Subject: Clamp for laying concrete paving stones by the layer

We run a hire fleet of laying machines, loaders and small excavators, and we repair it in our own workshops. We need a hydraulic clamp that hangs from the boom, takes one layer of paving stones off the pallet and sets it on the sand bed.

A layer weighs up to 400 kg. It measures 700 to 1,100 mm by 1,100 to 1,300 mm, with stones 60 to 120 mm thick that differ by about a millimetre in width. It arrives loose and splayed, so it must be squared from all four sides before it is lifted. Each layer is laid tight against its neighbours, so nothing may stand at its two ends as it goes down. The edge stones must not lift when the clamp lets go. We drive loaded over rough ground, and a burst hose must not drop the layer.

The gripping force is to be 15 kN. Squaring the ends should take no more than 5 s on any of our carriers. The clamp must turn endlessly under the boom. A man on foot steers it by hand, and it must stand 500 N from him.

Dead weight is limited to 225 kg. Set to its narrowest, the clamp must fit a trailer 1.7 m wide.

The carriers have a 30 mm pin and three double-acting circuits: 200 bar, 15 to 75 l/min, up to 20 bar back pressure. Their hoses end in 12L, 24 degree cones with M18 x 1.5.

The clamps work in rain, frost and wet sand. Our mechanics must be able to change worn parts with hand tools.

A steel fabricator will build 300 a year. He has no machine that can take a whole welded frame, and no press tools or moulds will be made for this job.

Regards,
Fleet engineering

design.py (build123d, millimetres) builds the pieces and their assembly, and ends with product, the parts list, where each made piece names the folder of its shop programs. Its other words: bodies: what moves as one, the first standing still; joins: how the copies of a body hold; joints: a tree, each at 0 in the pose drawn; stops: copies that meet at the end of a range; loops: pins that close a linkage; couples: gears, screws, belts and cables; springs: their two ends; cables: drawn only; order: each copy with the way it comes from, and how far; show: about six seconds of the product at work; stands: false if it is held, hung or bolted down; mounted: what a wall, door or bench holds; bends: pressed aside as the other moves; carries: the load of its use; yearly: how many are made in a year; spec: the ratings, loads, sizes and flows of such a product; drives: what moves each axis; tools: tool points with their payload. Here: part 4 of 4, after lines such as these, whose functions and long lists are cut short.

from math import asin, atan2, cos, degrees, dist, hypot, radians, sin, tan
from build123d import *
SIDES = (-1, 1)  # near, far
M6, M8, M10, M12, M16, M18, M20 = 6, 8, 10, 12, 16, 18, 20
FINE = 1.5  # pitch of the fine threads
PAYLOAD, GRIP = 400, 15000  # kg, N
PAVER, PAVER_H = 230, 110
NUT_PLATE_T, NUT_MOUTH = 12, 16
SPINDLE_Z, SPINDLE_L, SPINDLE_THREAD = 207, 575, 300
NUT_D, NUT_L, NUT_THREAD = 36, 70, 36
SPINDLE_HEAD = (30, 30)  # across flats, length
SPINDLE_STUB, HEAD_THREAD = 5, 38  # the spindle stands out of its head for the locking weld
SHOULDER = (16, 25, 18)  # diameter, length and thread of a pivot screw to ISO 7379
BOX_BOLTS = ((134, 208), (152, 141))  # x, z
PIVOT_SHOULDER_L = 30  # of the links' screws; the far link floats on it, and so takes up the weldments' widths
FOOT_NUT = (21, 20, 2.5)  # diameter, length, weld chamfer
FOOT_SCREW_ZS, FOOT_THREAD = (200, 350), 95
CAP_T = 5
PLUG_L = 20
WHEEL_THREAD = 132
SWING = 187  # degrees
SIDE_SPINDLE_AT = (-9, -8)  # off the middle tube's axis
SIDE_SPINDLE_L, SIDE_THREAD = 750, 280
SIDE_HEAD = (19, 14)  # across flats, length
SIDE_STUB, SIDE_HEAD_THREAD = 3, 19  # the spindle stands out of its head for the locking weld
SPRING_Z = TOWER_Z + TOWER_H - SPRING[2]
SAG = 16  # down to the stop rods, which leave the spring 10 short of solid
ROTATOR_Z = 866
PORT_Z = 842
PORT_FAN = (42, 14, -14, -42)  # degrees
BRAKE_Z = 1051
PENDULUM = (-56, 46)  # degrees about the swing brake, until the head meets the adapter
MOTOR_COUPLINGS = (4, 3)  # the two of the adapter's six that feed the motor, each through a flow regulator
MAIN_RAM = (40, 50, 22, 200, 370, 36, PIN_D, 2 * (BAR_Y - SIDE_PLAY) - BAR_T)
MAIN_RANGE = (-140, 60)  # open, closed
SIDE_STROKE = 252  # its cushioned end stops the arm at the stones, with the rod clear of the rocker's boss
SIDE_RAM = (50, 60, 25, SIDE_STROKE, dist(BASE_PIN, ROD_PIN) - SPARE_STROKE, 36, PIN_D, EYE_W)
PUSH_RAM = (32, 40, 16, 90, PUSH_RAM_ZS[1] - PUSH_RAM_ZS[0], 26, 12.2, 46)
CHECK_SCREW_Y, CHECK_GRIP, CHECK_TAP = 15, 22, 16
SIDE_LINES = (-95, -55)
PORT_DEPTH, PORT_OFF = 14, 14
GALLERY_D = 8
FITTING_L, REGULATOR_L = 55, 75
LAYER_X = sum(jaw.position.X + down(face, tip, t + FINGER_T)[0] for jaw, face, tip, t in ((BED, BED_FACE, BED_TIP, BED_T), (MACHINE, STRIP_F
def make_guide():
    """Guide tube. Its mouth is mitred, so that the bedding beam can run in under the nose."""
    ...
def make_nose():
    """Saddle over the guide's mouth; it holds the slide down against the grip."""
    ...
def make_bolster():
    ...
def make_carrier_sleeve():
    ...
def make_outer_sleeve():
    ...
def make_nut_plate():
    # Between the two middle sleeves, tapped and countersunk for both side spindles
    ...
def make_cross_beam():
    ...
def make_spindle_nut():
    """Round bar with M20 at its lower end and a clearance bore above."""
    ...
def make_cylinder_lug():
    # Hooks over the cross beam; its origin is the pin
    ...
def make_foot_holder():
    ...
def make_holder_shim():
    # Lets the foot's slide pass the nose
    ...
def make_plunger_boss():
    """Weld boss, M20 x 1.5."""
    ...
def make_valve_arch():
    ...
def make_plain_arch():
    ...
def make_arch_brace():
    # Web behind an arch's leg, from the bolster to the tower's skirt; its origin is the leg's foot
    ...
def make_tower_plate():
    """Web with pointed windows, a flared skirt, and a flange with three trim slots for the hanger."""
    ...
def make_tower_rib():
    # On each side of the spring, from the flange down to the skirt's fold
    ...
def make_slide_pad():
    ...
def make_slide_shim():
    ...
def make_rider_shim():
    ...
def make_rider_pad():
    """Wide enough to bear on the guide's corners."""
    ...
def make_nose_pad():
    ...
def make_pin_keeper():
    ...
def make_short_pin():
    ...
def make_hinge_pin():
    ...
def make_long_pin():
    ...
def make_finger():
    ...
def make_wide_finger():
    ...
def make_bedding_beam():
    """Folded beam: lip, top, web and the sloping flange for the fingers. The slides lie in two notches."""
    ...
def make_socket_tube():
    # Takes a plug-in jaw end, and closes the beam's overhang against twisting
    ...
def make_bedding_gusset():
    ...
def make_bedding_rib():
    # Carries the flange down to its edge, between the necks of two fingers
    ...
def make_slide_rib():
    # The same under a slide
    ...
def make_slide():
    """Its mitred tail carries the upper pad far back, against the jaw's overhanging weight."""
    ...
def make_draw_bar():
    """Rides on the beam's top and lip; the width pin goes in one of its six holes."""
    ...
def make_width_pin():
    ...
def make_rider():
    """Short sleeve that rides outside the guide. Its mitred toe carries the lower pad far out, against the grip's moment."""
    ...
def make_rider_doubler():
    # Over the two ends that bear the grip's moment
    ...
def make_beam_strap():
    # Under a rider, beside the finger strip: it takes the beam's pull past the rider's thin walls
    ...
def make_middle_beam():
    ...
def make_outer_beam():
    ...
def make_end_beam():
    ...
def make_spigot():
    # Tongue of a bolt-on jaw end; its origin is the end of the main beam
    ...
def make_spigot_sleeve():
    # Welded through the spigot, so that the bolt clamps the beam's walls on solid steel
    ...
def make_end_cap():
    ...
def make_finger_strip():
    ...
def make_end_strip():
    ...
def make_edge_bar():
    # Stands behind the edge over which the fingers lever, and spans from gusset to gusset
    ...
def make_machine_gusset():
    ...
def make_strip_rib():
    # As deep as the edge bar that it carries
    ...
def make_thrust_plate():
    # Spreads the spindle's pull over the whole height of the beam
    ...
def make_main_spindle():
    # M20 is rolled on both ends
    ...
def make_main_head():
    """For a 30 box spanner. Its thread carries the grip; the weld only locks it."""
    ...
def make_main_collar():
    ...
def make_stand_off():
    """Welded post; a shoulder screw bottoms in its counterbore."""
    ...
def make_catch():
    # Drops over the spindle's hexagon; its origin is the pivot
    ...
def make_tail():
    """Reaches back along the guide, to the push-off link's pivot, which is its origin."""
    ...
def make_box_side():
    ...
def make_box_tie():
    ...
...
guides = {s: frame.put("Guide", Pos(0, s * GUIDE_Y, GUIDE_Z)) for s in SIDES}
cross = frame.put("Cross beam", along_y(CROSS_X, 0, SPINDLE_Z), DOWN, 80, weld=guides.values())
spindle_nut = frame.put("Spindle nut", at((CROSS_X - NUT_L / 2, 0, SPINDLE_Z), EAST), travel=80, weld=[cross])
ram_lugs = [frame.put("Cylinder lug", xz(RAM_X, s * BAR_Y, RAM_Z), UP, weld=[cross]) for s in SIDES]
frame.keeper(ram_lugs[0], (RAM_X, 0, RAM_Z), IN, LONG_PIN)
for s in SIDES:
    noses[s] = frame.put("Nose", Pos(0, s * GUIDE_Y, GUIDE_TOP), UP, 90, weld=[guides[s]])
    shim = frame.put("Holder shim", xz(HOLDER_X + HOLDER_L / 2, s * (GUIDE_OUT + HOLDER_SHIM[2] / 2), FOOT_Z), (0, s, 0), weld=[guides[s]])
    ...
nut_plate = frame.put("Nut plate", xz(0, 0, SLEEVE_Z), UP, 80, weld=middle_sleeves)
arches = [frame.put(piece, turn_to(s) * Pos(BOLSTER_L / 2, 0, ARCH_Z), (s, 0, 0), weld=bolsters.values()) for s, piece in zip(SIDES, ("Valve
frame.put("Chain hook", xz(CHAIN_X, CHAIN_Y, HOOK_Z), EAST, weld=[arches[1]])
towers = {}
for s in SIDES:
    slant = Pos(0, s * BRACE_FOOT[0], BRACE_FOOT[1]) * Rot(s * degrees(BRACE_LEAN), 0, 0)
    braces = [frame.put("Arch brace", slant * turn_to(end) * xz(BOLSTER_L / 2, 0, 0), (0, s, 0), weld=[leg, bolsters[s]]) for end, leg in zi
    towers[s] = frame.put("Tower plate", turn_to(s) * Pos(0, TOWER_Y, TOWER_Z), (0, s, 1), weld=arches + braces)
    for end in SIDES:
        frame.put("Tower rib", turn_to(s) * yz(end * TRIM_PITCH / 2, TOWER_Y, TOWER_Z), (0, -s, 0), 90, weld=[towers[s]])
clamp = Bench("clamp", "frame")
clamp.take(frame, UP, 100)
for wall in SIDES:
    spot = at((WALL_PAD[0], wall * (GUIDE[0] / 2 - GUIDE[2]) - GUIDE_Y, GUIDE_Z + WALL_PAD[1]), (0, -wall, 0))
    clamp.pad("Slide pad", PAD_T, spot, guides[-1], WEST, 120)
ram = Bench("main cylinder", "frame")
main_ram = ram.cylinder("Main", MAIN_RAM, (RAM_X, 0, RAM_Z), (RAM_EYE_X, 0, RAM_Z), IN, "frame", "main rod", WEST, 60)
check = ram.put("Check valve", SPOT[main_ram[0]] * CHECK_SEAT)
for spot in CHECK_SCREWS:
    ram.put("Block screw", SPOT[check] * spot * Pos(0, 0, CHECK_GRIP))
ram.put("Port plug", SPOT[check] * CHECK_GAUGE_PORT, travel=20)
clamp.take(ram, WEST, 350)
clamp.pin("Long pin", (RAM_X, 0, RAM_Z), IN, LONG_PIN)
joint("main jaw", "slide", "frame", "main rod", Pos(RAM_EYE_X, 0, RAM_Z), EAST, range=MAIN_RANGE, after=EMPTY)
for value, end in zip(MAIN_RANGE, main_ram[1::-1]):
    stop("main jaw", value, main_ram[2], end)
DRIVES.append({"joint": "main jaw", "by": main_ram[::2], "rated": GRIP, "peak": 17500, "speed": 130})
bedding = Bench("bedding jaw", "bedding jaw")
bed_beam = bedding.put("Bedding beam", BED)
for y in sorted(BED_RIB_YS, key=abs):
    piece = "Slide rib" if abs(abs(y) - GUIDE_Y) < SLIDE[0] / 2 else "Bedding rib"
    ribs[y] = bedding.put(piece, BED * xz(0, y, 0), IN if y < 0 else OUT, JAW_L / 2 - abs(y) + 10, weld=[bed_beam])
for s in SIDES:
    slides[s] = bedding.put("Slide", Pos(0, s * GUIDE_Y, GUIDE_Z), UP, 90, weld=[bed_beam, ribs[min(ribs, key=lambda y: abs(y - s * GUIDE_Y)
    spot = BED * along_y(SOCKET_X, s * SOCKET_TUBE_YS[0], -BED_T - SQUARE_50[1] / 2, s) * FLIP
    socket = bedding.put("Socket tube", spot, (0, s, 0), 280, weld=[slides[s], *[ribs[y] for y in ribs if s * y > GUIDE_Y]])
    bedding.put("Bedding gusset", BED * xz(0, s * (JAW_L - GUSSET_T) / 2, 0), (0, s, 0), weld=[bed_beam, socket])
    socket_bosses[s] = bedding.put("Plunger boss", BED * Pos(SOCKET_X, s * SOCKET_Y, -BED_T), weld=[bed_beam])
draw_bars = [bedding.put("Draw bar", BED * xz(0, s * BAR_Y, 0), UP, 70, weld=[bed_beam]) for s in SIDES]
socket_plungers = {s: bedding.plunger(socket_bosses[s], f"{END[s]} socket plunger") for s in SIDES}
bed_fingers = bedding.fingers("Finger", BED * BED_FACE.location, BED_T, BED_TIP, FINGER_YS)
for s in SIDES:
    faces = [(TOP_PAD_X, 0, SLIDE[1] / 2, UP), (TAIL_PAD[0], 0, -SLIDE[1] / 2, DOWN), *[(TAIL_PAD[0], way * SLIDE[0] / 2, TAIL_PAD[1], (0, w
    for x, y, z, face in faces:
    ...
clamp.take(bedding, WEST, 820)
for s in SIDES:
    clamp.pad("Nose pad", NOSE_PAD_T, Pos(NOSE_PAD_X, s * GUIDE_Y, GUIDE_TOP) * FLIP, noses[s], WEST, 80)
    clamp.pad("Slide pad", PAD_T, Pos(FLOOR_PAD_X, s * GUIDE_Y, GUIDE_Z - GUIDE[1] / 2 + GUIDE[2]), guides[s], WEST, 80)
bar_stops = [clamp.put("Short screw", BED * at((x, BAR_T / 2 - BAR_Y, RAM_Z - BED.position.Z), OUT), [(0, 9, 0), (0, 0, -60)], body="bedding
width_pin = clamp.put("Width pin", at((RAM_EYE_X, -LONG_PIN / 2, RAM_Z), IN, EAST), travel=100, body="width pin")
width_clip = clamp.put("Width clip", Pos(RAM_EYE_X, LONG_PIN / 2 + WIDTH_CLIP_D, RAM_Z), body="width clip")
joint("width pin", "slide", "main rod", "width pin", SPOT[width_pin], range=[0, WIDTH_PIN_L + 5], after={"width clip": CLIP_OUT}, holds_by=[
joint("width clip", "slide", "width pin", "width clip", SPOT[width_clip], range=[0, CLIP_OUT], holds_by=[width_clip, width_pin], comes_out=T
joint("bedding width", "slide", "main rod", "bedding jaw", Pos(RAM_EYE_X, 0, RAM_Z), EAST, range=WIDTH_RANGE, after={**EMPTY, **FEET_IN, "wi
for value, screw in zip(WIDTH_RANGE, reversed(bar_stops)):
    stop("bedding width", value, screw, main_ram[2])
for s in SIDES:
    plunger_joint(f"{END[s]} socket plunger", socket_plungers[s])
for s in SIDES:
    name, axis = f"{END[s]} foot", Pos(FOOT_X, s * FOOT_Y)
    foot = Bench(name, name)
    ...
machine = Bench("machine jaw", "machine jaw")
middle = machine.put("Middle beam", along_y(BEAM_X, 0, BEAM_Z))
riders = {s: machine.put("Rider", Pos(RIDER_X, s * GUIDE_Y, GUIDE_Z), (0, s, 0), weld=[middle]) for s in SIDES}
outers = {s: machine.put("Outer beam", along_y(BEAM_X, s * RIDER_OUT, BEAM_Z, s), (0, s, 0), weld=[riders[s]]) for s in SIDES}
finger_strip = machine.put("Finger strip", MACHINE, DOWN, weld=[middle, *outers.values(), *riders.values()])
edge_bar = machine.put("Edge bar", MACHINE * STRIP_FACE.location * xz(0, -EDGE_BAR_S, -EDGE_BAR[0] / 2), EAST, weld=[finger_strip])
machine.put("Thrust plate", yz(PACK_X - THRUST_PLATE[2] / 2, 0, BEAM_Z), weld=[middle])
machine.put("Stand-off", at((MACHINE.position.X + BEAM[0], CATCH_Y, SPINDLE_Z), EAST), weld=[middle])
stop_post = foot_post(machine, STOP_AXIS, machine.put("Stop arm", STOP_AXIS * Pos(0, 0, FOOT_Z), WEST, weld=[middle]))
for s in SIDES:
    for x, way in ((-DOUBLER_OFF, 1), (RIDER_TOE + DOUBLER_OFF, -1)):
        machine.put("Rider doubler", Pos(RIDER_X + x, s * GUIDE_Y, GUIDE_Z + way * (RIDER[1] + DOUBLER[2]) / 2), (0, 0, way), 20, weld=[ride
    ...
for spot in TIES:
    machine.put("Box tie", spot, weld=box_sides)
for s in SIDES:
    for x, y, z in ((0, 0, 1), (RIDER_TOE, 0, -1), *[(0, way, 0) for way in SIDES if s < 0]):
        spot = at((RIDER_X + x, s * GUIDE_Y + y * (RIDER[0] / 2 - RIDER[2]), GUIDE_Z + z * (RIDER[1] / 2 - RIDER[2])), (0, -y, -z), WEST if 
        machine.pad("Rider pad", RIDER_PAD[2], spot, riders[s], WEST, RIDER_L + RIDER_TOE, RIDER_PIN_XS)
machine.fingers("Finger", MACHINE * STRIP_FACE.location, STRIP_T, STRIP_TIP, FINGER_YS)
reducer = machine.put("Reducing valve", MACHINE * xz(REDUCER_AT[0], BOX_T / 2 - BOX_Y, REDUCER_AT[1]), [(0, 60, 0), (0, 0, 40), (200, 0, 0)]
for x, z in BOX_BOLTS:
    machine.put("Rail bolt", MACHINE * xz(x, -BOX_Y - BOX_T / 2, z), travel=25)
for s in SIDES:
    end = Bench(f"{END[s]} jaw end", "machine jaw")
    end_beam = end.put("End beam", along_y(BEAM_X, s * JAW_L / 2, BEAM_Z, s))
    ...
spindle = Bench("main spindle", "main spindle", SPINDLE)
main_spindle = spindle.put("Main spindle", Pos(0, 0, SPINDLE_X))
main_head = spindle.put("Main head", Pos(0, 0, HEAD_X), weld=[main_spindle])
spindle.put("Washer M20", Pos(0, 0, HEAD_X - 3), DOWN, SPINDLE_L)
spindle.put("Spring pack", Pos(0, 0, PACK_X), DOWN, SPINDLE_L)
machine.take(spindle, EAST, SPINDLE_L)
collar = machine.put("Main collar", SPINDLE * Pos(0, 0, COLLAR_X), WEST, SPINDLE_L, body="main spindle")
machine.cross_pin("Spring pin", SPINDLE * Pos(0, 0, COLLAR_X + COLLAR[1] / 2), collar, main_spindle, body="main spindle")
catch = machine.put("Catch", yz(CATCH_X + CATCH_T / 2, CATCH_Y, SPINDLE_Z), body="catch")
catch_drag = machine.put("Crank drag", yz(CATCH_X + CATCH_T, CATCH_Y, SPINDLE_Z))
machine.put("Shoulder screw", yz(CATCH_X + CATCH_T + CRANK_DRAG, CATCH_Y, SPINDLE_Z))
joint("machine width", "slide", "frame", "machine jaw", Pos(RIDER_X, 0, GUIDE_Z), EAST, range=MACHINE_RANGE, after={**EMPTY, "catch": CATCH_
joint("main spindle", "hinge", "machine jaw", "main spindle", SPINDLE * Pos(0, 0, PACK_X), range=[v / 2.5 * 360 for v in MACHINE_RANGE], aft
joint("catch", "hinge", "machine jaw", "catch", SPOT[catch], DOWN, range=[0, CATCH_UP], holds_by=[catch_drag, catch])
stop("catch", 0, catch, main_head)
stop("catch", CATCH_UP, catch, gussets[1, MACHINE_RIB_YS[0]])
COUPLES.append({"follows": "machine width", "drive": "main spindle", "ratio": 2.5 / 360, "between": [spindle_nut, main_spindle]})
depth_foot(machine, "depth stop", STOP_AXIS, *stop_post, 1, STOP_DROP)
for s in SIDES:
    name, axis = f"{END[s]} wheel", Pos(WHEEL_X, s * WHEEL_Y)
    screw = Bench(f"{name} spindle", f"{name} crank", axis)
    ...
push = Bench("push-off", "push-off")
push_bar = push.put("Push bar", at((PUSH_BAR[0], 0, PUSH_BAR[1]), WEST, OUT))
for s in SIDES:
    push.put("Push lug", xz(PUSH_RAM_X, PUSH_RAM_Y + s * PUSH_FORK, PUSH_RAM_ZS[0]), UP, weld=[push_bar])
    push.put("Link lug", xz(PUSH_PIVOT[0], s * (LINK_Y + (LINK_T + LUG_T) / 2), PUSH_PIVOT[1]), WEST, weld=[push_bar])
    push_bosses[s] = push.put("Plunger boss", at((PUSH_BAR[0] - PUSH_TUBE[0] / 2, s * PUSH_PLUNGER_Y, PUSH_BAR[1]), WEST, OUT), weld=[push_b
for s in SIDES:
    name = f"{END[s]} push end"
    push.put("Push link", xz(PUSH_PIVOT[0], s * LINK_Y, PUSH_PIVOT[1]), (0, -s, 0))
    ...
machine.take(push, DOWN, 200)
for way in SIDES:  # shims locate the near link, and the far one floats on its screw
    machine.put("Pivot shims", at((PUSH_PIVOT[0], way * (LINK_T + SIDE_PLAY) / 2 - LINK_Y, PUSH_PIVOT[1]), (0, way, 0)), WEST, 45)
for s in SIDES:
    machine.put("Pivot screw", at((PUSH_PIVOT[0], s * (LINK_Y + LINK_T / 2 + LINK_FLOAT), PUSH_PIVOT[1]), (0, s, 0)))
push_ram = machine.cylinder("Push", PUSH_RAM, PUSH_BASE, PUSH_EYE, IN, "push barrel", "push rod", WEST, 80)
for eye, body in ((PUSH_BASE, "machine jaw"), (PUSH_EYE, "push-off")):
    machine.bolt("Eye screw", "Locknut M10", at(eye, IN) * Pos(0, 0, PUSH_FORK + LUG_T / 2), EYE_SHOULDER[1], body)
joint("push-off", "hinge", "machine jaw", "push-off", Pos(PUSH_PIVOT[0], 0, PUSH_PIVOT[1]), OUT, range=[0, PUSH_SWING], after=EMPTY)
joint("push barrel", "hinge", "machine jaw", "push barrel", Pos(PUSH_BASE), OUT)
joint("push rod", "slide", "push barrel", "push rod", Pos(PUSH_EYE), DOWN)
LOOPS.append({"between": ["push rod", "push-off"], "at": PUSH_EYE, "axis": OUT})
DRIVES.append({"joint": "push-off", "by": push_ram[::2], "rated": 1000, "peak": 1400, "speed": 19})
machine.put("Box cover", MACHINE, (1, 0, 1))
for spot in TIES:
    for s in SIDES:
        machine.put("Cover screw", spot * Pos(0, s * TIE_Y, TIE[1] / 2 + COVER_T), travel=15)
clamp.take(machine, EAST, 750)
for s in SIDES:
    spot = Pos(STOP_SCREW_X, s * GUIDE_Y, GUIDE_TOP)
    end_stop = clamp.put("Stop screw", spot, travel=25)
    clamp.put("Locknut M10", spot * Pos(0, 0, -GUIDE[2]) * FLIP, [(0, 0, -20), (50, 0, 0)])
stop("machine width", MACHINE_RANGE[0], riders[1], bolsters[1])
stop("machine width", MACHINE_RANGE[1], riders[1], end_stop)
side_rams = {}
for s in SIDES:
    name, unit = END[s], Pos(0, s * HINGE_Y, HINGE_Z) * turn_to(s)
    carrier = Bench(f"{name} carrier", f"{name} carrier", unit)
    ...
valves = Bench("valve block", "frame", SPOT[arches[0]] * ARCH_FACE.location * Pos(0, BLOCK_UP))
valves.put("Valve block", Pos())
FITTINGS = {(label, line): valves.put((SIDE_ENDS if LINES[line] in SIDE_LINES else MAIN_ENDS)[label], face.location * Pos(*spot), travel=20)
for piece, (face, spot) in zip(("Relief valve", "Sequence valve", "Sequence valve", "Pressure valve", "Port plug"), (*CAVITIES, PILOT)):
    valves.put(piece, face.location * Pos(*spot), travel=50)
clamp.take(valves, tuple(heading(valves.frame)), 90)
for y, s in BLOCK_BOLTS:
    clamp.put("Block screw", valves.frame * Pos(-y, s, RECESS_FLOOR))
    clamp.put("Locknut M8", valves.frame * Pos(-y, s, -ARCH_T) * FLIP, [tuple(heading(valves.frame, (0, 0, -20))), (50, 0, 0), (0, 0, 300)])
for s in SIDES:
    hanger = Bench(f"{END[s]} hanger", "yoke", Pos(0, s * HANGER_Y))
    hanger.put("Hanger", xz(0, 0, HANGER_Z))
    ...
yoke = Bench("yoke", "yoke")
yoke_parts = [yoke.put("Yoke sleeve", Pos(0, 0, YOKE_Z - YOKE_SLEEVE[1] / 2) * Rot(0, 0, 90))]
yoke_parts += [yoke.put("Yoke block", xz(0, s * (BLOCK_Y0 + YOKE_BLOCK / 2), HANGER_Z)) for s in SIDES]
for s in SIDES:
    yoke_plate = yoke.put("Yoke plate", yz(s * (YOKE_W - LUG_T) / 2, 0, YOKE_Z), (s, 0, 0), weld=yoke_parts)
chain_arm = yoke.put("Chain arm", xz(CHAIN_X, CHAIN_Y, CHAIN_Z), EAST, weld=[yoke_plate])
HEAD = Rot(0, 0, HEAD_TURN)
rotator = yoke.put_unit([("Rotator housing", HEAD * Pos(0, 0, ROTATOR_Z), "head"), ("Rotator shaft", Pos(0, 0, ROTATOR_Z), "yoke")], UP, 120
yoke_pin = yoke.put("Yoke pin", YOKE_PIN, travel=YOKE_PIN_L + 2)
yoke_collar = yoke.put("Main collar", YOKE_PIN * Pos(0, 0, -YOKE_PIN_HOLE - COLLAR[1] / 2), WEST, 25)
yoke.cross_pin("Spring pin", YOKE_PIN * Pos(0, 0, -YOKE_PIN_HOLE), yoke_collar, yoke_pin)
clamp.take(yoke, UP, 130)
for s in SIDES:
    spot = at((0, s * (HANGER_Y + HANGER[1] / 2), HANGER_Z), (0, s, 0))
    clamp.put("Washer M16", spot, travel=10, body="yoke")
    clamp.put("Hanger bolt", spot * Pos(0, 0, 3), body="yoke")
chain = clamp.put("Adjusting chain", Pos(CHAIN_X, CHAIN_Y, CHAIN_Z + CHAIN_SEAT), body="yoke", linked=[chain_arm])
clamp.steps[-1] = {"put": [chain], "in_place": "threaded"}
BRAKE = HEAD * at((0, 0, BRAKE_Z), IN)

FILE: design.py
adapter = clamp.put("Carrier adapter", HEAD * Pos(0, 0, BRAKE_Z), UP, 120, body="adapter")
brake_discs = [clamp.put("Brake disc", BRAKE * way * Pos(0, 0, EAR_W / 2), tuple(heading(HEAD, EAST)), 140, body="adapter") for way in (Pos(), FLIP)]
clamp.put("Washer M20", BRAKE * Pos(0, 0, FORK_OUT), body="adapter")
brake_bolt = clamp.put("Brake bolt", BRAKE * Pos(0, 0, FORK_OUT + 3), travel=BRAKE_BOLT_L + 20, body="adapter")
for piece, z in (("Washer M20", 0), ("Brake springs", 3), ("Brake nut", 3 + BRAKE_SPRINGS_H), ("Brake locknut", 3 + BRAKE_SPRINGS_H + HEX[M20][2])):
    clamp.put(piece, BRAKE * FLIP * Pos(0, 0, FORK_OUT + z), travel=70, body="adapter")
clamp.cross_pin("Spring pin", SPOT[brake_bolt] * Pos(0, 0, -BRAKE_PIN_AT), brake_bolt, body="adapter")
head_ends = [clamp.put("Fitting", SPOT[rotator[0]] * spot, travel=20, body="head") for spot in HEAD_SPOTS]
adapter_ends = [clamp.put("Rotator regulator" if k in MOTOR_COUPLINGS else "Fitting", SPOT[adapter] * spot, travel=20, body="adapter") for k, spot in enumerate(ADAPTER_SPOTS)]
joint("swing", "hinge", "adapter", "head", BRAKE, range=PENDULUM, holds_by=[brake_discs[0], rotator[0]])
joint("rotator", "hinge", "head", "yoke", Pos(0, 0, ROTATOR_Z))
joint("suspension", "slide", "yoke", "frame", Pos(0, 0, SPRING_Z), range=[-SAG, RISE], holds_by="load")
stop("suspension", -SAG, towers[1], bump_stops[0])
stop("suspension", RISE, towers[1], yoke_parts[2])
DRIVES.insert(0, {"joint": "rotator", "by": rotator, "rated": 350, "peak": 500, "speed": 90})

layer = clamp.put("Paver layer", Pos(LAYER_X, 0, 0), DOWN, 150, body="layer")
joint("layer", "slide", "frame", "layer", SPOT[layer], DOWN, range=[0, EMPTY["layer"]], holds_by=[bed_fingers[0], layer], comes_out=True)

# ---------------------------------------------------------------- hoses

# There are no electrics. The carrier's valves give three double-acting circuits of 200 bar and 15 to 75 l/min, and stop all motion in neutral.
# The carrier's hoses end on the adapter's bulkhead couplings; its bypass valve returns what exceeds 40 l/min.
# Rotation: two hoses from the adapter to the rotator's motor. A regulator in each meters the motor's outflow to 3 l/min, whatever the supply.
# Side arms: two hoses to the rotator, through its shaft to lines 0 and 1 of the block (two-way relief valve, 50 bar), and from there to both side cylinders.
# Main jaw: two hoses to the rotator, through its shaft and a regulator of 7 l/min each to lines 2 and 3. A 200 bar valve lies between the two.
# Line 2 lowers the push-off through the reducing valve; when the bar bears, its sequence valve trips and opens the jaw.
# Line 3 lifts the push-off; when the bar is up, its sequence valve trips and closes the jaw. Half a second on line 3 so leaves the jaw open and the bar up, for the next layer.
# The holding valve on the main cylinder locks the grip. Its gauge port is plugged, so that no hose lies on the locked side.
# No driven axis has a brake: trapped oil holds it.
CABLES = []
DN8, DN6 = 15, 13  # outside diameters; compact hose to EN 857, bent to no less than 55 and 45


def mouth(copy, p, way):
    return BODY[copy], point(SPOT[copy], p), heading(SPOT[copy], way)


def ferrule(copy):
    return mouth(copy, (0, -ELBOW_L, ELBOW_UP), IN) if copy.startswith("Elbow") else mouth(copy, (0, 0, FITTING_L if copy.startswith("Fitting") else REGULATOR_L), UP)


def port(face, line):
    return ferrule(FITTINGS[face, line])


def hose(d, start, end, body, *via):
    """From one mouth to another, through points (place, way) that go with a body."""
    through = [list(start), *[[body, list(p), heading(Pos(), Vector(way).normalized())] for p, way in via], [end[0], end[1], [-v for v in end[2]]]]
    CABLES.append({"d": d, "finish": "black rubber", "through": through})


# Loops from the adapter to the rotator's head
LOOP_SHAPES = ((370, 125, 15, MOTOR_COUPLINGS[0]), (400, 145, 5, MOTOR_COUPLINGS[1]), (590, 220, 0, 0), (590, 220, 0, 1), (440, 150, 0, 2), (290, 85, 0, 5))  # reach, radius, dip, coupling
for (_, y, z), start, (reach, r, dip, k) in zip(HEAD_PORTS, head_ends, LOOP_SHAPES):
    aside = BULKHEAD_PORTS[k][1]
    loop = [((r - reach, y, z - dip), WEST), ((-reach, (y + aside) / 2, z - dip + r), UP), ((r - reach, aside, z - dip + 2 * r), EAST)]
    hose(DN8, ferrule(start), ferrule(adapter_ends[k]), "adapter", *[(point(HEAD, p), heading(HEAD, way)) for p, way in loop])

shaft_ports = [mouth(rotator[1], point(Rot(0, 0, angle), (-SHAFT_PORT_R, 0, PORT_Z - ROTATOR_Z)), heading(Rot(0, 0, angle), WEST)) for angle in PORT_FAN]
for line, y in enumerate(SIDE_LINES):
    hose(DN8, shaft_ports[line], port("front", line), "frame", ((-250, y, PORT_Z), WEST), ((-366, y, 728), DOWN))

# The main lines bow out inside the tower, for the suspension's travel in each of the three trim slots
hose(DN8, shaft_ports[2], port("above", 2), "frame", ((-145, 21, 860), (-1, -0.5, 0.4)), ((-229, 28, 839), (-0.8, 0.9, -1)), ((-208, 88, 781), (1, 0.5, -0.4)))
hose(DN8, shaft_ports[3], port("above", 3), "frame", ((-138, 84, 879), (-1, -0.4, 0.5)), ((-221, 70, 850), (-0.6, 0.3, -1)), ((-204, 123, 781), (0.9, 0.8, -0.3)))

for line, end, (x, y) in zip((2, 3), reversed(CHECK_PORTS), ((-302, 70), (-332, 85))):
    hose(DN8, port("front", line), mouth(check, end, EAST), "frame", ((x, y, 420), (0, -0.5, -1)))

# Each side cylinder's pair has a loop, for the width setting
NEAR_LOOPS = ((((-35, -30, 575), (-0.1, 1, 0.4)), ((10, 50, 550), (1, 0.15, -0.7)), ((60, -10, 510), (0, -1, -0.1))),
              (((-45, 10, 550), (-0.1, 1, 0.2)), ((15, 85, 560), (1, 0.2, -0.5)), ((85, 10, 530), (-0.2, -1, -0.1))))
FAR_LOOPS = ((((-170, -95, 400), (1, 0.2, -0.2)), ((-65, 15, 455), (0, 1, 0.5))), (((-165, -60, 395), (1, 0.1, -0.1)), ((-90, 20, 475), (0.1, 1, 0.8))))
for line, end in enumerate(ram_ports(SIDE_RAM)):
    hose(DN6, port("back", line), mouth(side_rams[-1][0], *end), "frame", *NEAR_LOOPS[line])
    hose(DN6, port("below", line), mouth(side_rams[1][0], *end), "frame", *FAR_LOOPS[line])

# To the push-off, with slack for the machine jaw's setting
PUSH_LOOPS = ((((330, -200, 415), (0.1, -0.1, 1)), ((340, -130, 495), OUT)), (((355, -200, 420), (-0.1, 0.2, 1)), ((350, -135, 470), (-0.1, 1, -0.1))))
for line, end in enumerate(ram_ports(PUSH_RAM)):
    k = 25 * line
    hose(DN6, port("back", 2 + line), mouth(reducer, REDUCER_PORTS[2 + line], WEST), "frame",
         ((20, 115 + k, 560), (1, 0, -0.2)), ((200, 100 + k, 480), (1, -0.1, 0)), ((285 + k, -20, 540), (0.3, -1, 0.2)), ((385 + k, -195, 445), (0.05, -0.1, -1)))
    hose(DN6, mouth(reducer, REDUCER_PORTS[line], WEST), mouth(push_ram[0], *end), "machine jaw", *PUSH_LOOPS[line])

if __name__ == "__main__":
    assembly = Compound(children=[
        *copies("Guide", make_guide()),  # Guide
        *copies("Cross beam", make_cross_beam()),  # Cross beam
        *copies("Spindle nut", make_spindle_nut()),  # Spindle nut
        *copies("Cylinder lug", make_cylinder_lug()),  # Cylinder lug
        *copies("Pin keeper", make_pin_keeper()),  # Pin keeper
        *copies("Nose", make_nose()),  # Nose
        *copies("Holder shim", make_holder_shim()),  # Holder shim
        *copies("Foot holder", make_foot_holder()),  # Foot holder
        *copies("Plunger boss", make_plunger_boss()),  # Plunger boss
        *copies("Bolster", make_bolster()),  # Bolster

        *copies("Carrier sleeve", make_carrier_sleeve()),  # Carrier sleeve
        *copies("Outer sleeve", make_outer_sleeve()),  # Outer sleeve
        *copies("Nut plate", make_nut_plate()),  # Nut plate
        *copies("Valve arch", make_valve_arch()),  # Valve arch
        *copies("Plain arch", make_plain_arch()),  # Plain arch
        *copies("Chain hook", make_chain_hook()),  # Chain hook
        *copies("Tower plate", make_tower_plate()),  # Tower plate
        *copies("Tower rib", make_tower_rib()),  # Tower rib
        *copies("Arch brace", make_arch_brace()),  # Arch brace
        *copies("Slide shim", make_slide_shim()),  # Slide shim
        *copies("Slide pad", make_slide_pad()),  # Slide pad
        *copies("Pad pin", make_pad_pin()),  # Pad pin
        *copies("Main barrel", make_main_barrel()),  # Main barrel
        *copies("Main gland", make_main_gland()),  # Main gland
        *copies("Main rod", make_main_rod()),  # Main rod
        *copies("Long pin", make_long_pin()),  # Long pin
        *copies("Pin washer", make_pin_washer()),  # Pin washer
        *copies("Pin screw", make_pin_screw()),  # Pin screw
        *copies("Bedding beam", make_bedding_beam()),  # Bedding beam
        *copies("Bedding rib", make_bedding_rib()),  # Bedding rib
        *copies("Slide rib", make_slide_rib()),  # Slide rib
        *copies("Slide", make_slide()),  # Slide
        *copies("Socket tube", make_socket_tube()),  # Socket tube
        *copies("Bedding gusset", make_bedding_gusset()),  # Bedding gusset
        *copies("Draw bar", make_draw_bar()),  # Draw bar
        *copies("Plunger body", make_plunger_body()),  # Plunger body
        *copies("Plunger pin", make_plunger_pin()),  # Plunger pin
        *copies("Finger", make_finger()),  # Finger
        *copies("Finger screw", make_finger_screw()),  # Finger screw
        *copies("Spring washers", make_spring_washers()),  # Spring washers
        *copies("Locknut M10", make_locknut_m10()),  # Locknut M10
        *copies("Nose pad", make_nose_pad()),  # Nose pad
        *copies("Short screw", make_short_screw()),  # Short screw
        *copies("Width pin", make_width_pin()),  # Width pin
        *copies("Width clip", make_width_clip()),  # Width clip
        *copies("Foot slide", make_foot_slide()),  # Foot slide
        *copies("Foot post", make_foot_post()),  # Foot post
        *copies("Foot cap", make_foot_cap()),  # Foot cap
        *copies("Foot screw", make_foot_screw()),  # Foot screw
        *copies("Foot head", make_foot_head()),  # Foot head
        *copies("Bail pin", make_bail_pin()),  # Bail pin
        *copies("Bail", make_bail()),  # Bail
        *copies("Foot disc", make_foot_disc()),  # Foot disc
        *copies("Foot leg", make_foot_leg()),  # Foot leg
        *copies("Foot nut", make_foot_nut()),  # Foot nut
        *copies("Middle beam", make_middle_beam()),  # Middle beam
        *copies("Rider", make_rider()),  # Rider
        *copies("Outer beam", make_outer_beam()),  # Outer beam
        *copies("Finger strip", make_finger_strip()),  # Finger strip
        *copies("Edge bar", make_edge_bar()),  # Edge bar
        *copies("Thrust plate", make_thrust_plate()),  # Thrust plate
        *copies("Stand-off", make_stand_off()),  # Stand-off
        *copies("Stop arm", make_stop_arm()),  # Stop arm
        *copies("Rider doubler", make_rider_doubler()),  # Rider doubler
        *copies("Beam strap", make_beam_strap()),  # Beam strap
        *copies("Strip rib", make_strip_rib()),  # Strip rib
        *copies("Machine gusset", make_machine_gusset()),  # Machine gusset
        *copies("Tail", make_tail()),  # Tail
        *copies("Mast", make_mast()),  # Mast
        *copies("Box side", make_box_side()),  # Box side
        *copies("Outrigger", make_outrigger()),  # Outrigger
        *copies("Wheel post", make_wheel_post()),  # Wheel post
        *copies("Key boss", make_key_boss()),  # Key boss
        *copies("Post cap", make_post_cap()),  # Post cap
        *copies("Box tie", make_box_tie()),  # Box tie
        *copies("Rider shim", make_rider_shim()),  # Rider shim
        *copies("Rider pad", make_rider_pad()),  # Rider pad
        *copies("Reducing valve", make_reducing_valve()),  # Reducing valve
        *copies("Rail bolt", make_rail_bolt()),  # Rail bolt
        *copies("End beam", make_end_beam()),  # End beam
        *copies("Spigot", make_spigot()),  # Spigot
        *copies("Spigot sleeve", make_spigot_sleeve()),  # Spigot sleeve
        *copies("End cap", make_end_cap()),  # End cap
        *copies("End strip", make_end_strip()),  # End strip
        *copies("Wide finger", make_wide_finger()),  # Wide finger
        *copies("Spigot bolt", make_spigot_bolt()),  # Spigot bolt
        *copies("Main spindle", make_main_spindle()),  # Main spindle
        *copies("Main head", make_main_head()),  # Main head
        *copies("Washer M20", make_washer_m20()),  # Washer M20
        *copies("Spring pack", make_spring_pack()),  # Spring pack
        *copies("Main collar", make_main_collar()),  # Main collar
        *copies("Spring pin", make_spring_pin()),  # Spring pin
        *copies("Catch", make_catch()),  # Catch
        *copies("Shoulder screw", make_shoulder_screw()),  # Shoulder screw
        *copies("Wheel spindle", make_wheel_spindle()),  # Wheel spindle
        *copies("Wheel collar", make_wheel_collar()),  # Wheel collar
        *copies("Crank head", make_crank_head()),  # Crank head
        *copies("Crank", make_crank()),  # Crank
        *copies("Crank drag", make_crank_drag()),  # Crank drag
        *copies("Wheel leg", make_wheel_leg()),  # Wheel leg
        *copies("Leg nut", make_leg_nut()),  # Leg nut
        *copies("Axle", make_axle()),  # Axle
        *copies("Wheel", make_wheel()),  # Wheel
        *copies("Stop screw", make_stop_screw()),  # Stop screw
        *copies("Push bar", make_push_bar()),  # Push bar
        *copies("Push lug", make_push_lug()),  # Push lug
        *copies("Link lug", make_link_lug()),  # Link lug
        *copies("Push link", make_push_link()),  # Push link
        *copies("Link bolt", make_link_bolt()),  # Link bolt
        *copies("Locknut M8", make_locknut_m8()),  # Locknut M8
        *copies("Push end", make_push_end()),  # Push end
        *copies("Push shoe", make_push_shoe()),  # Push shoe
        *copies("Pivot shims", make_pivot_shims()),  # Pivot shims
        *copies("Pivot screw", make_pivot_screw()),  # Pivot screw
        *copies("Push barrel", make_push_barrel()),  # Push barrel
        *copies("Push gland", make_push_gland()),  # Push gland
        *copies("Push rod", make_push_rod()),  # Push rod
        *copies("Eye screw", make_eye_screw()),  # Eye screw
        *copies("Box cover", make_box_cover()),  # Box cover
        *copies("Cover screw", make_cover_screw()),  # Cover screw
        *copies("Crossbar", make_crossbar()),  # Crossbar
        *copies("Cradle", make_cradle()),  # Cradle
        *copies("Stop rod", make_stop_rod()),  # Stop rod
        *copies("Packer", make_packer()),  # Packer
        *copies("Carrier tube", make_carrier_tube()),  # Carrier tube
        *copies("Spindle guide", make_spindle_guide()),  # Spindle guide
        *copies("Hinge bracket", make_hinge_bracket()),  # Hinge bracket
        *copies("Handle socket", make_handle_socket()),  # Handle socket
        *copies("Guard lug", make_guard_lug()),  # Guard lug
        *copies("Guard sleeve", make_guard_sleeve()),  # Guard sleeve
        *copies("Link web", make_link_web()),  # Link web
        *copies("Link boss", make_link_boss()),  # Link boss
        *copies("Wrapped bush", make_wrapped_bush()),  # Wrapped bush
        *copies("Rocker boss", make_rocker_boss()),  # Rocker boss
        *copies("Rocker plate", make_rocker_plate()),  # Rocker plate
        *copies("Short pin", make_short_pin()),  # Short pin
        *copies("Side barrel", make_side_barrel()),  # Side barrel
        *copies("Side gland", make_side_gland()),  # Side gland
        *copies("Side rod", make_side_rod()),  # Side rod
        *copies("Bridge", make_bridge()),  # Bridge
        *copies("Bridge tube", make_bridge_tube()),  # Bridge tube
        *copies("Arm lug", make_arm_lug()),  # Arm lug
        *copies("Leg cheek", make_leg_cheek()),  # Leg cheek
        *copies("Hinge boss", make_hinge_boss()),  # Hinge boss
        *copies("Rail bar", make_rail_bar()),  # Rail bar
        *copies("Rail post", make_rail_post()),  # Rail post
        *copies("Post strip", make_post_strip()),  # Post strip
        *copies("Rail", make_rail()),  # Rail
        *copies("Channel nut", make_channel_nut()),  # Channel nut
        *copies("Shim ring", make_shim_ring()),  # Shim ring
        *copies("Hinge pin", make_hinge_pin()),  # Hinge pin
        *copies("Spindle cap", make_spindle_cap()),  # Spindle cap
        *copies("Cap block", make_cap_block()),  # Cap block
        *copies("Side spindle", make_side_spindle()),  # Side spindle
        *copies("Side head", make_side_head()),  # Side head
        *copies("Side drag", make_side_drag()),  # Side drag
        *copies("Side collar", make_side_collar()),  # Side collar
        *copies("Small spring pin", make_small_spring_pin()),  # Small spring pin
        *copies("Guard", make_guard()),  # Guard
        *copies("Guard plug", make_guard_plug()),  # Guard plug
        *copies("Handle foot", make_handle_foot()),  # Handle foot
        *copies("Short core", make_short_core()),  # Short core
        *copies("Long core", make_long_core()),  # Long core
        *copies("Socket bolt", make_socket_bolt()),  # Socket bolt
        *copies("Handle post", make_handle_post()),  # Handle post
        *copies("Handle bolt", make_handle_bolt()),  # Handle bolt
        *copies("Handle loop", make_handle_loop()),  # Handle loop
        *copies("Guard bolt", make_guard_bolt()),  # Guard bolt
        *copies("Valve block", make_valve_block()),  # Valve block
        *copies("Fitting", make_fitting()),  # Fitting
        *copies("Side regulator", make_side_regulator()),  # Side regulator
        *copies("Main regulator", make_main_regulator()),  # Main regulator
        *copies("Rotator regulator", make_rotator_regulator()),  # Rotator regulator
        *copies("Elbow", make_elbow()),  # Elbow
        *copies("Relief valve", make_relief_valve()),  # Relief valve
        *copies("Sequence valve", make_sequence_valve()),  # Sequence valve
        *copies("Check valve", make_check_valve()),  # Check valve
        *copies("Pressure valve", make_pressure_valve()),  # Pressure valve
        *copies("Port plug", make_port_plug()),  # Port plug
        *copies("Block screw", make_block_screw()),  # Block screw
        *copies("Hanger", make_hanger()),  # Hanger
        *copies("Spring seat", make_spring_seat()),  # Spring seat
        *copies("Damping spring", make_damping_spring()),  # Damping spring
        *copies("Yoke sleeve", make_yoke_sleeve()),  # Yoke sleeve
        *copies("Yoke block", make_yoke_block()),  # Yoke block
        *copies("Yoke plate", make_yoke_plate()),  # Yoke plate
        *copies("Chain arm", make_chain_arm()),  # Chain arm
        *copies("Rotator housing", make_rotator_housing()),  # Rotator housing
        *copies("Rotator shaft", make_rotator_shaft()),  # Rotator shaft
        *copies("Yoke pin", make_yoke_pin()),  # Yoke pin
        *copies("Washer M16", make_washer_m16()),  # Washer M16
        *copies("Hanger bolt", make_hanger_bolt()),  # Hanger bolt
        *copies("Adjusting chain", make_adjusting_chain()),  # Adjusting chain
        *copies("Carrier adapter", make_carrier_adapter()),  # Carrier adapter
        *copies("Brake disc", make_brake_disc()),  # Brake disc
        *copies("Brake bolt", make_brake_bolt()),  # Brake bolt
        *copies("Brake springs", make_brake_springs()),  # Brake springs
        *copies("Brake nut", make_brake_nut()),  # Brake nut
        *copies("Brake locknut", make_brake_locknut()),  # Brake locknut
        *copies("Paver layer", make_paver_layer()),  # Paver layer
    ])

S355, S235, C45, PA6 = "structural steel S355", "mild steel S235", "steel C45", "PA6"
YELLOW_ZINC, PALE_ZINC, BRIGHT_ZINC, BLACK = "#bc9d68 zinc steel", "#cbbb98 zinc steel", "zinc steel", "black paint"

# Pieces of another material or finish than zinc plated, yellow passivated S355
GRADES = {
    **dict.fromkeys(("Slide pad", "Rider pad", "Nose pad", "Guard plug"), (PA6, "white plastic")),
    **dict.fromkeys(("Slide shim", "Rider shim"), ("PET", "white plastic")),
    **dict.fromkeys(("Short core", "Long core"), (PA6, "black plastic")),
    **dict.fromkeys(("Finger", "Wide finger", "Damping spring"), ("spring steel", BLACK)),
    **dict.fromkeys(("Short pin", "Hinge pin", "Long pin", "Width pin", "Yoke pin"), (C45, BRIGHT_ZINC)),
    **dict.fromkeys(("Box cover", "Handle foot", "Handle post"), (S235, YELLOW_ZINC)),
    **dict.fromkeys(("Handle loop", "Guard"), (S235, PALE_ZINC)),
    **dict.fromkeys(("Crank", "Crank head", "Bail", "Bail pin"), (S235, BRIGHT_ZINC)),
    "Rail": (S235, BRIGHT_ZINC),
    "Valve block": ("aluminium 6061-T6", "aluminium"),
}


def thread(male, d, pitch, start, end):
    return {"male": male, "d": d, "pitch": pitch, "from": start, "to": end}


def along_z(male, d, pitch, z0, z1):
    return [thread(male, d, pitch, [0, 0, z0], [0, 0, z1])]


# Threads by which made pieces screw together
THREADS = {
    "Main spindle": along_z(True, M20, 2.5, 0, SPINDLE_THREAD) + along_z(True, M20, 2.5, SPINDLE_L, SPINDLE_L - HEAD_THREAD),
    "Main head": along_z(False, M20, 2.5, 0, SPINDLE_HEAD[1]),
    "Spindle nut": along_z(False, M20, 2.5, 0, NUT_THREAD),
    "Foot screw": along_z(True, M12, 1.75, 0, FOOT_THREAD),
    "Foot nut": along_z(False, M12, 1.75, 0, FOOT_NUT[1]),
    "Wheel spindle": along_z(True, M16, 2, 0, WHEEL_THREAD),
    "Leg nut": along_z(False, M16, 2, CAP_T - PLUG_L, CAP_T),
    "Side spindle": along_z(True, M12, 1.75, 0, SIDE_THREAD) + along_z(True, M12, 1.75, SIDE_SPINDLE_L, SIDE_SPINDLE_L - SIDE_HEAD_THREAD),
    "Side head": along_z(False, M12, 1.75, 0, SIDE_HEAD[1]),
    "Nut plate": [thread(False, M12, 1.75, *[[s * SIDE_SPINDLE_AT[0], SIDE_SPINDLE_AT[1], way * NUT_PLATE_T / 2] for way in SIDES]) for s in SIDES],
}


def tapped(spots, d=M18, pitch=FINE, depth=PORT_DEPTH):
    return [thread(False, d, pitch, point(spot), point(spot, (0, 0, -depth))) for spot in spots]


def unit(name, finish, grams, material="steel", **more):
    return {"bought": name, "finish": finish, "material": material, "grams": grams, **more}


def cylinder(kind, name, barrel, gland, piston_rod, **more):
    return {f"{kind} barrel": unit(name, BLACK, barrel, **more), f"{kind} gland": unit(name, YELLOW_ZINC, gland), f"{kind} rod": unit(name, "chrome", piston_rod)}


ROTATOR, PLUNGER = "hydraulic rotator 1 t with vane motor, 500 N m at 200 bar, endless, four passages", "spring index plunger with pull ring, 12 pin, M20 x 1.5"
BOUGHT = {
    **cylinder("Main", "hydraulic cylinder 40/22 x 200, double acting, 250 bar, with valve pad and PTFE-lined eyes", 2400, 240, 1440, threads=tapped([CHECK_SEAT * spot for spot in CHECK_SCREWS], M8, 1.25, CHECK_TAP)),
    **cylinder("Side", f"hydraulic cylinder 50/25 x {SIDE_STROKE}, double acting, 250 bar, cushioned at both ends, with PTFE-lined eyes", 3140, 460, 1900),
    **cylinder("Push", "hydraulic cylinder 32/16 x 90, double acting, 250 bar", 1100, 130, 510),
    "Rotator housing": unit(ROTATOR, BLACK, 10500, threads=tapped(HEAD_SPOTS)),
    "Rotator shaft": unit(ROTATOR, YELLOW_ZINC, 3500),
    "Carrier adapter": unit("rotator link for a 30 carrier pin, with six 12L bulkhead couplings and bypass valve", BLACK, 6500, threads=tapped(ADAPTER_SPOTS)),
    "Brake disc": unit("swing brake friction disc 70 x 21 x 4", "dark grey plastic", 30, "phenolic laminate"),
    "Plunger body": unit(PLUNGER, YELLOW_ZINC, 55, threads=along_z(True, M20, 1.5, 0, -11)),
    "Plunger pin": unit(PLUNGER, BRIGHT_ZINC, 40),
    "Wheel": unit("polyamide wheel 140 x 40, plain bore 20", "white plastic", 660, PA6),
    "Fitting": unit("stud coupling and hose end 12L, M18 x 1.5, ISO 8434-1", BRIGHT_ZINC, 120, threads=along_z(True, M18, 1.5, 0, -12)),
    "Elbow": unit("adjustable stud elbow and hose end 12L, M18 x 1.5, ISO 8434-1", BRIGHT_ZINC, 180, threads=along_z(True, M18, 1.5, 0, -12)),
    "Main regulator": unit("pressure-compensated flow regulator 7 l/min with free return, stud M18 x 1.5, hose end 12L", BRIGHT_ZINC, 190, threads=along_z(True, M18, 1.5, 0, -12)),
    "Side regulator": unit("pressure-compensated flow regulator 10 l/min with free return, stud M18 x 1.5, hose end 12L", BRIGHT_ZINC, 190, threads=along_z(True, M18, 1.5, 0, -12)),
    "Rotator regulator": unit("pressure-compensated flow regulator 3 l/min with free return, stud M18 x 1.5, hose end 12L", BRIGHT_ZINC, 190, threads=along_z(True, M18, 1.5, 0, -12)),
    "Relief valve": unit("two-way relief cartridge, set to 50 bar, M20 x 1.5", BRIGHT_ZINC, 110, threads=along_z(True, M20, 1.5, 0, -12)),
    "Pressure valve": unit("two-way relief cartridge, set to 200 bar, M20 x 1.5", BRIGHT_ZINC, 90, threads=along_z(True, M20, 1.5, 0, -12)),
    "Sequence valve": unit("kick-down sequence cartridge with reverse check, trips at 60 bar, M20 x 1.5", BRIGHT_ZINC, 90, threads=along_z(True, M20, 1.5, 0, -12)),
    "Check valve": unit("flange-mounted pilot-operated check valve, pilot ratio 5, with 230 bar shock valve, gauge port and two 12L hose ends", "aluminium", 600, "aluminium", threads=tapped([CHECK_GAUGE_PORT], M10, 1, PILOT_TAP + 2)),
    "Port plug": unit("sealing plug M10 x 1, DIN 908", BRIGHT_ZINC, 8, threads=along_z(True, M10, 1, 0, -8)),
    "Reducing valve": unit("in-line pressure reducing valve 40 bar with reverse check, four 10L hose ends", "aluminium", 1100, "aluminium",
                           threads=[thread(False, M10, 1.5, *[[x - REDUCER_AT[0], z - REDUCER_AT[1], deep] for deep in (0, -REDUCER_TAP)]) for x, z in BOX_BOLTS]),
    "Spring washers": unit("three disc springs 20 x 10.2 x 1.1, DIN 2093", BRIGHT_ZINC, 6, "spring steel"),
    "Spring pack": unit("nine disc springs 50 x 20.4 x 2.5, DIN 2093, nested in threes", BRIGHT_ZINC, 290, "spring steel"),
    "Brake springs": unit("four disc springs 40 x 20.4 x 2.25, DIN 2093", BRIGHT_ZINC, 66, "spring steel"),
    "Side drag": unit("three disc springs 25 x 12.2 x 0.9, DIN 2093", BRIGHT_ZINC, 8, "spring steel"),
    "Crank drag": unit("two disc springs 31.5 x 16.3 x 0.8, DIN 2093", BRIGHT_ZINC, 7, "spring steel"),
    "Wrapped bush": unit("PTFE-lined wrapped plain bearing 20 x 23 x 15, maintenance-free, ISO 3547", "bronze", 12, "bronze"),
    "Shim ring": unit("shim ring 20 x 28 x 2, DIN 988", BRIGHT_ZINC, 5),
    "Width clip": unit("spring cotter clip 4, DIN 11024", BRIGHT_ZINC, 16, "spring steel", flexible=True),
    "Shoulder screw": unit("shoulder screw 16 x 25, M12, ISO 7379", BRIGHT_ZINC, 90, threads=along_z(True, M12, 1.75, -SHOULDER[1], -sum(SHOULDER[1:]))),
    "Pivot screw": unit("shoulder screw 16 x 30, M12, ISO 7379", BRIGHT_ZINC, 98, threads=along_z(True, M12, 1.75, -PIVOT_SHOULDER_L, -PIVOT_SHOULDER_L - SHOULDER[2])),
    "Pivot shims": unit("shim rings 16 x 22, DIN 988, a pack of 2.5, picked at assembly", BRIGHT_ZINC, 4),
    "Eye screw": unit("shoulder screw 12 x 60, M10, ISO 7379", BRIGHT_ZINC, 75, threads=along_z(True, M10, 1.5, -EYE_SHOULDER[1], -sum(EYE_SHOULDER[1:]))),
    "Brake bolt": unit("hexagon bolt with shank and pin hole M20 x 180, ISO 4014", BRIGHT_ZINC, 510, threads=along_z(True, M20, 2.5, BRAKE_THREAD - BRAKE_BOLT_L, -BRAKE_BOLT_L)),
    "Pin washer": unit("large washer M8, ISO 7093", BRIGHT_ZINC, 6),
    "Spring pin": unit("spring pin 6 x 35, ISO 8752", BRIGHT_ZINC, 5, "spring steel"),
    "Pad pin": unit("spring pin 8 x 10, ISO 8752", BRIGHT_ZINC, 2, "spring steel"),
    "Small spring pin": unit("spring pin 4 x 20, ISO 8752", BRIGHT_ZINC, 1, "spring steel"),
    "Adjusting chain": unit("long-link chain 7 x 49, DIN 763, three links between two screw links 7 x 66", BRIGHT_ZINC, 270),
    "Paver layer": unit("layer of 24 concrete pavers 230 x 230 x 110", "#7d8183 paint", 310000, "concrete", prop=True),
    **{piece: {"bought": size, "finish": BRIGHT_ZINC} for piece, size in {
        "Finger screw": "ISO7380 M10x25", "Pin screw": "ISO7380 M8x16", "Short screw": "ISO7380 M8x8", "Cover screw": "ISO7380 M6x8",
        "Stop screw": "ISO4762 M10x16", "Block screw": "ISO4762 M8x35",
        "Link bolt": "ISO4017 M8x30", "Handle bolt": "ISO4017 M8x45", "Socket bolt": "ISO4017 M8x55", "Guard bolt": "ISO4017 M8x70",
        "Rail bolt": "ISO4017 M10x20", "Spigot bolt": "ISO4017 M10x55", "Hanger bolt": "ISO4017 M16x30",
        "Locknut M8": "ISO7040 M8", "Locknut M10": "ISO7040 M10", "Brake nut": "ISO4032 M20", "Brake locknut": "ISO4035 M20",
        "Washer M16": "ISO7089 M16", "Washer M20": "ISO7089 M20",
    }.items()},
}


def made(piece):
    material, finish = GRADES.get(piece, (S355, YELLOW_ZINC))
    return {"folder": piece.lower().replace(" ", "_").replace("-", "_"), "material": material, "finish": finish, **({"threads": THREADS[piece]} if piece in THREADS else {})}

product = {
    "name": "Hydraulic paver laying clamp",
    "yearly": 300,
    "pieces": {piece: BOUGHT.get(piece) or made(piece) for piece in (name.rpartition("-")[0] for name in SPOT)},
    "bodies": {body: [name for name in BODY if BODY[name] == body] for body in ("adapter", *BODY.values())},
    "joins": JOINS,
    "joints": JOINTS,
    "stops": STOPS,
    "loops": LOOPS,
    "couples": COUPLES,
    "springs": SPRINGS,
    "bends": [[width_clip, width_pin]],
    "drives": DRIVES,
    "tools": [{"on": bed_beam, "at": [LAYER_X, 0, PAVER_H / 2], "payload_kg": PAYLOAD}],
    "cables": CABLES,
    "order": ORDER + clamp.steps,
    "show": [
        {"move": {"rotator": 90}, "seconds": 1},
        {"move": {"push-off": 1.8}, "seconds": 0.3},
        {"move": {"main jaw": MAIN_RANGE[0]}, "seconds": 0.8},
        {"move": {"push-off": 4.2, "suspension": RISE, "layer": RISE}, "seconds": 0.3},
        {"move": {"push-off": 0}, "seconds": 0.3},
        {"move": {"suspension": 0, "layer": 0}, "seconds": 0.3},
        {"move": {"near arm": SWING, "far arm": SWING}, "seconds": 1.4},
        {"move": {"main jaw": 0}, "seconds": 0.8},
        {"move": {"near arm": 0, "far arm": 0}, "seconds": 1.4},
    ],
    "stands": False,
    "mounted": [adapter],
    "carries": [{"on": [bed_beam, finger_strip], "newtons": 9.81 * PAYLOAD}],
    "spec": {
        "grams": 225000,
        "work": [{"drive": "main jaw", "by": "fluid", "out": "main jaw", "travel": MAIN_RAM[3], "newtons": GRIP, "rated": 17500}],
        "flows": [{"of": "hydraulic oil", "bar": 200, "bore": GALLERY_D, **{end: point(SPOT[FITTINGS[face, 1]], (0, 0, FITTING_L - 5)) for end, face in (("in", "front"), ("out", "back"))}}],
        "loads": [{"on": beam, "newtons": GRIP, "way": way} for beam, way in ((bed_beam, WEST), (finger_strip, EAST))],
    },
}
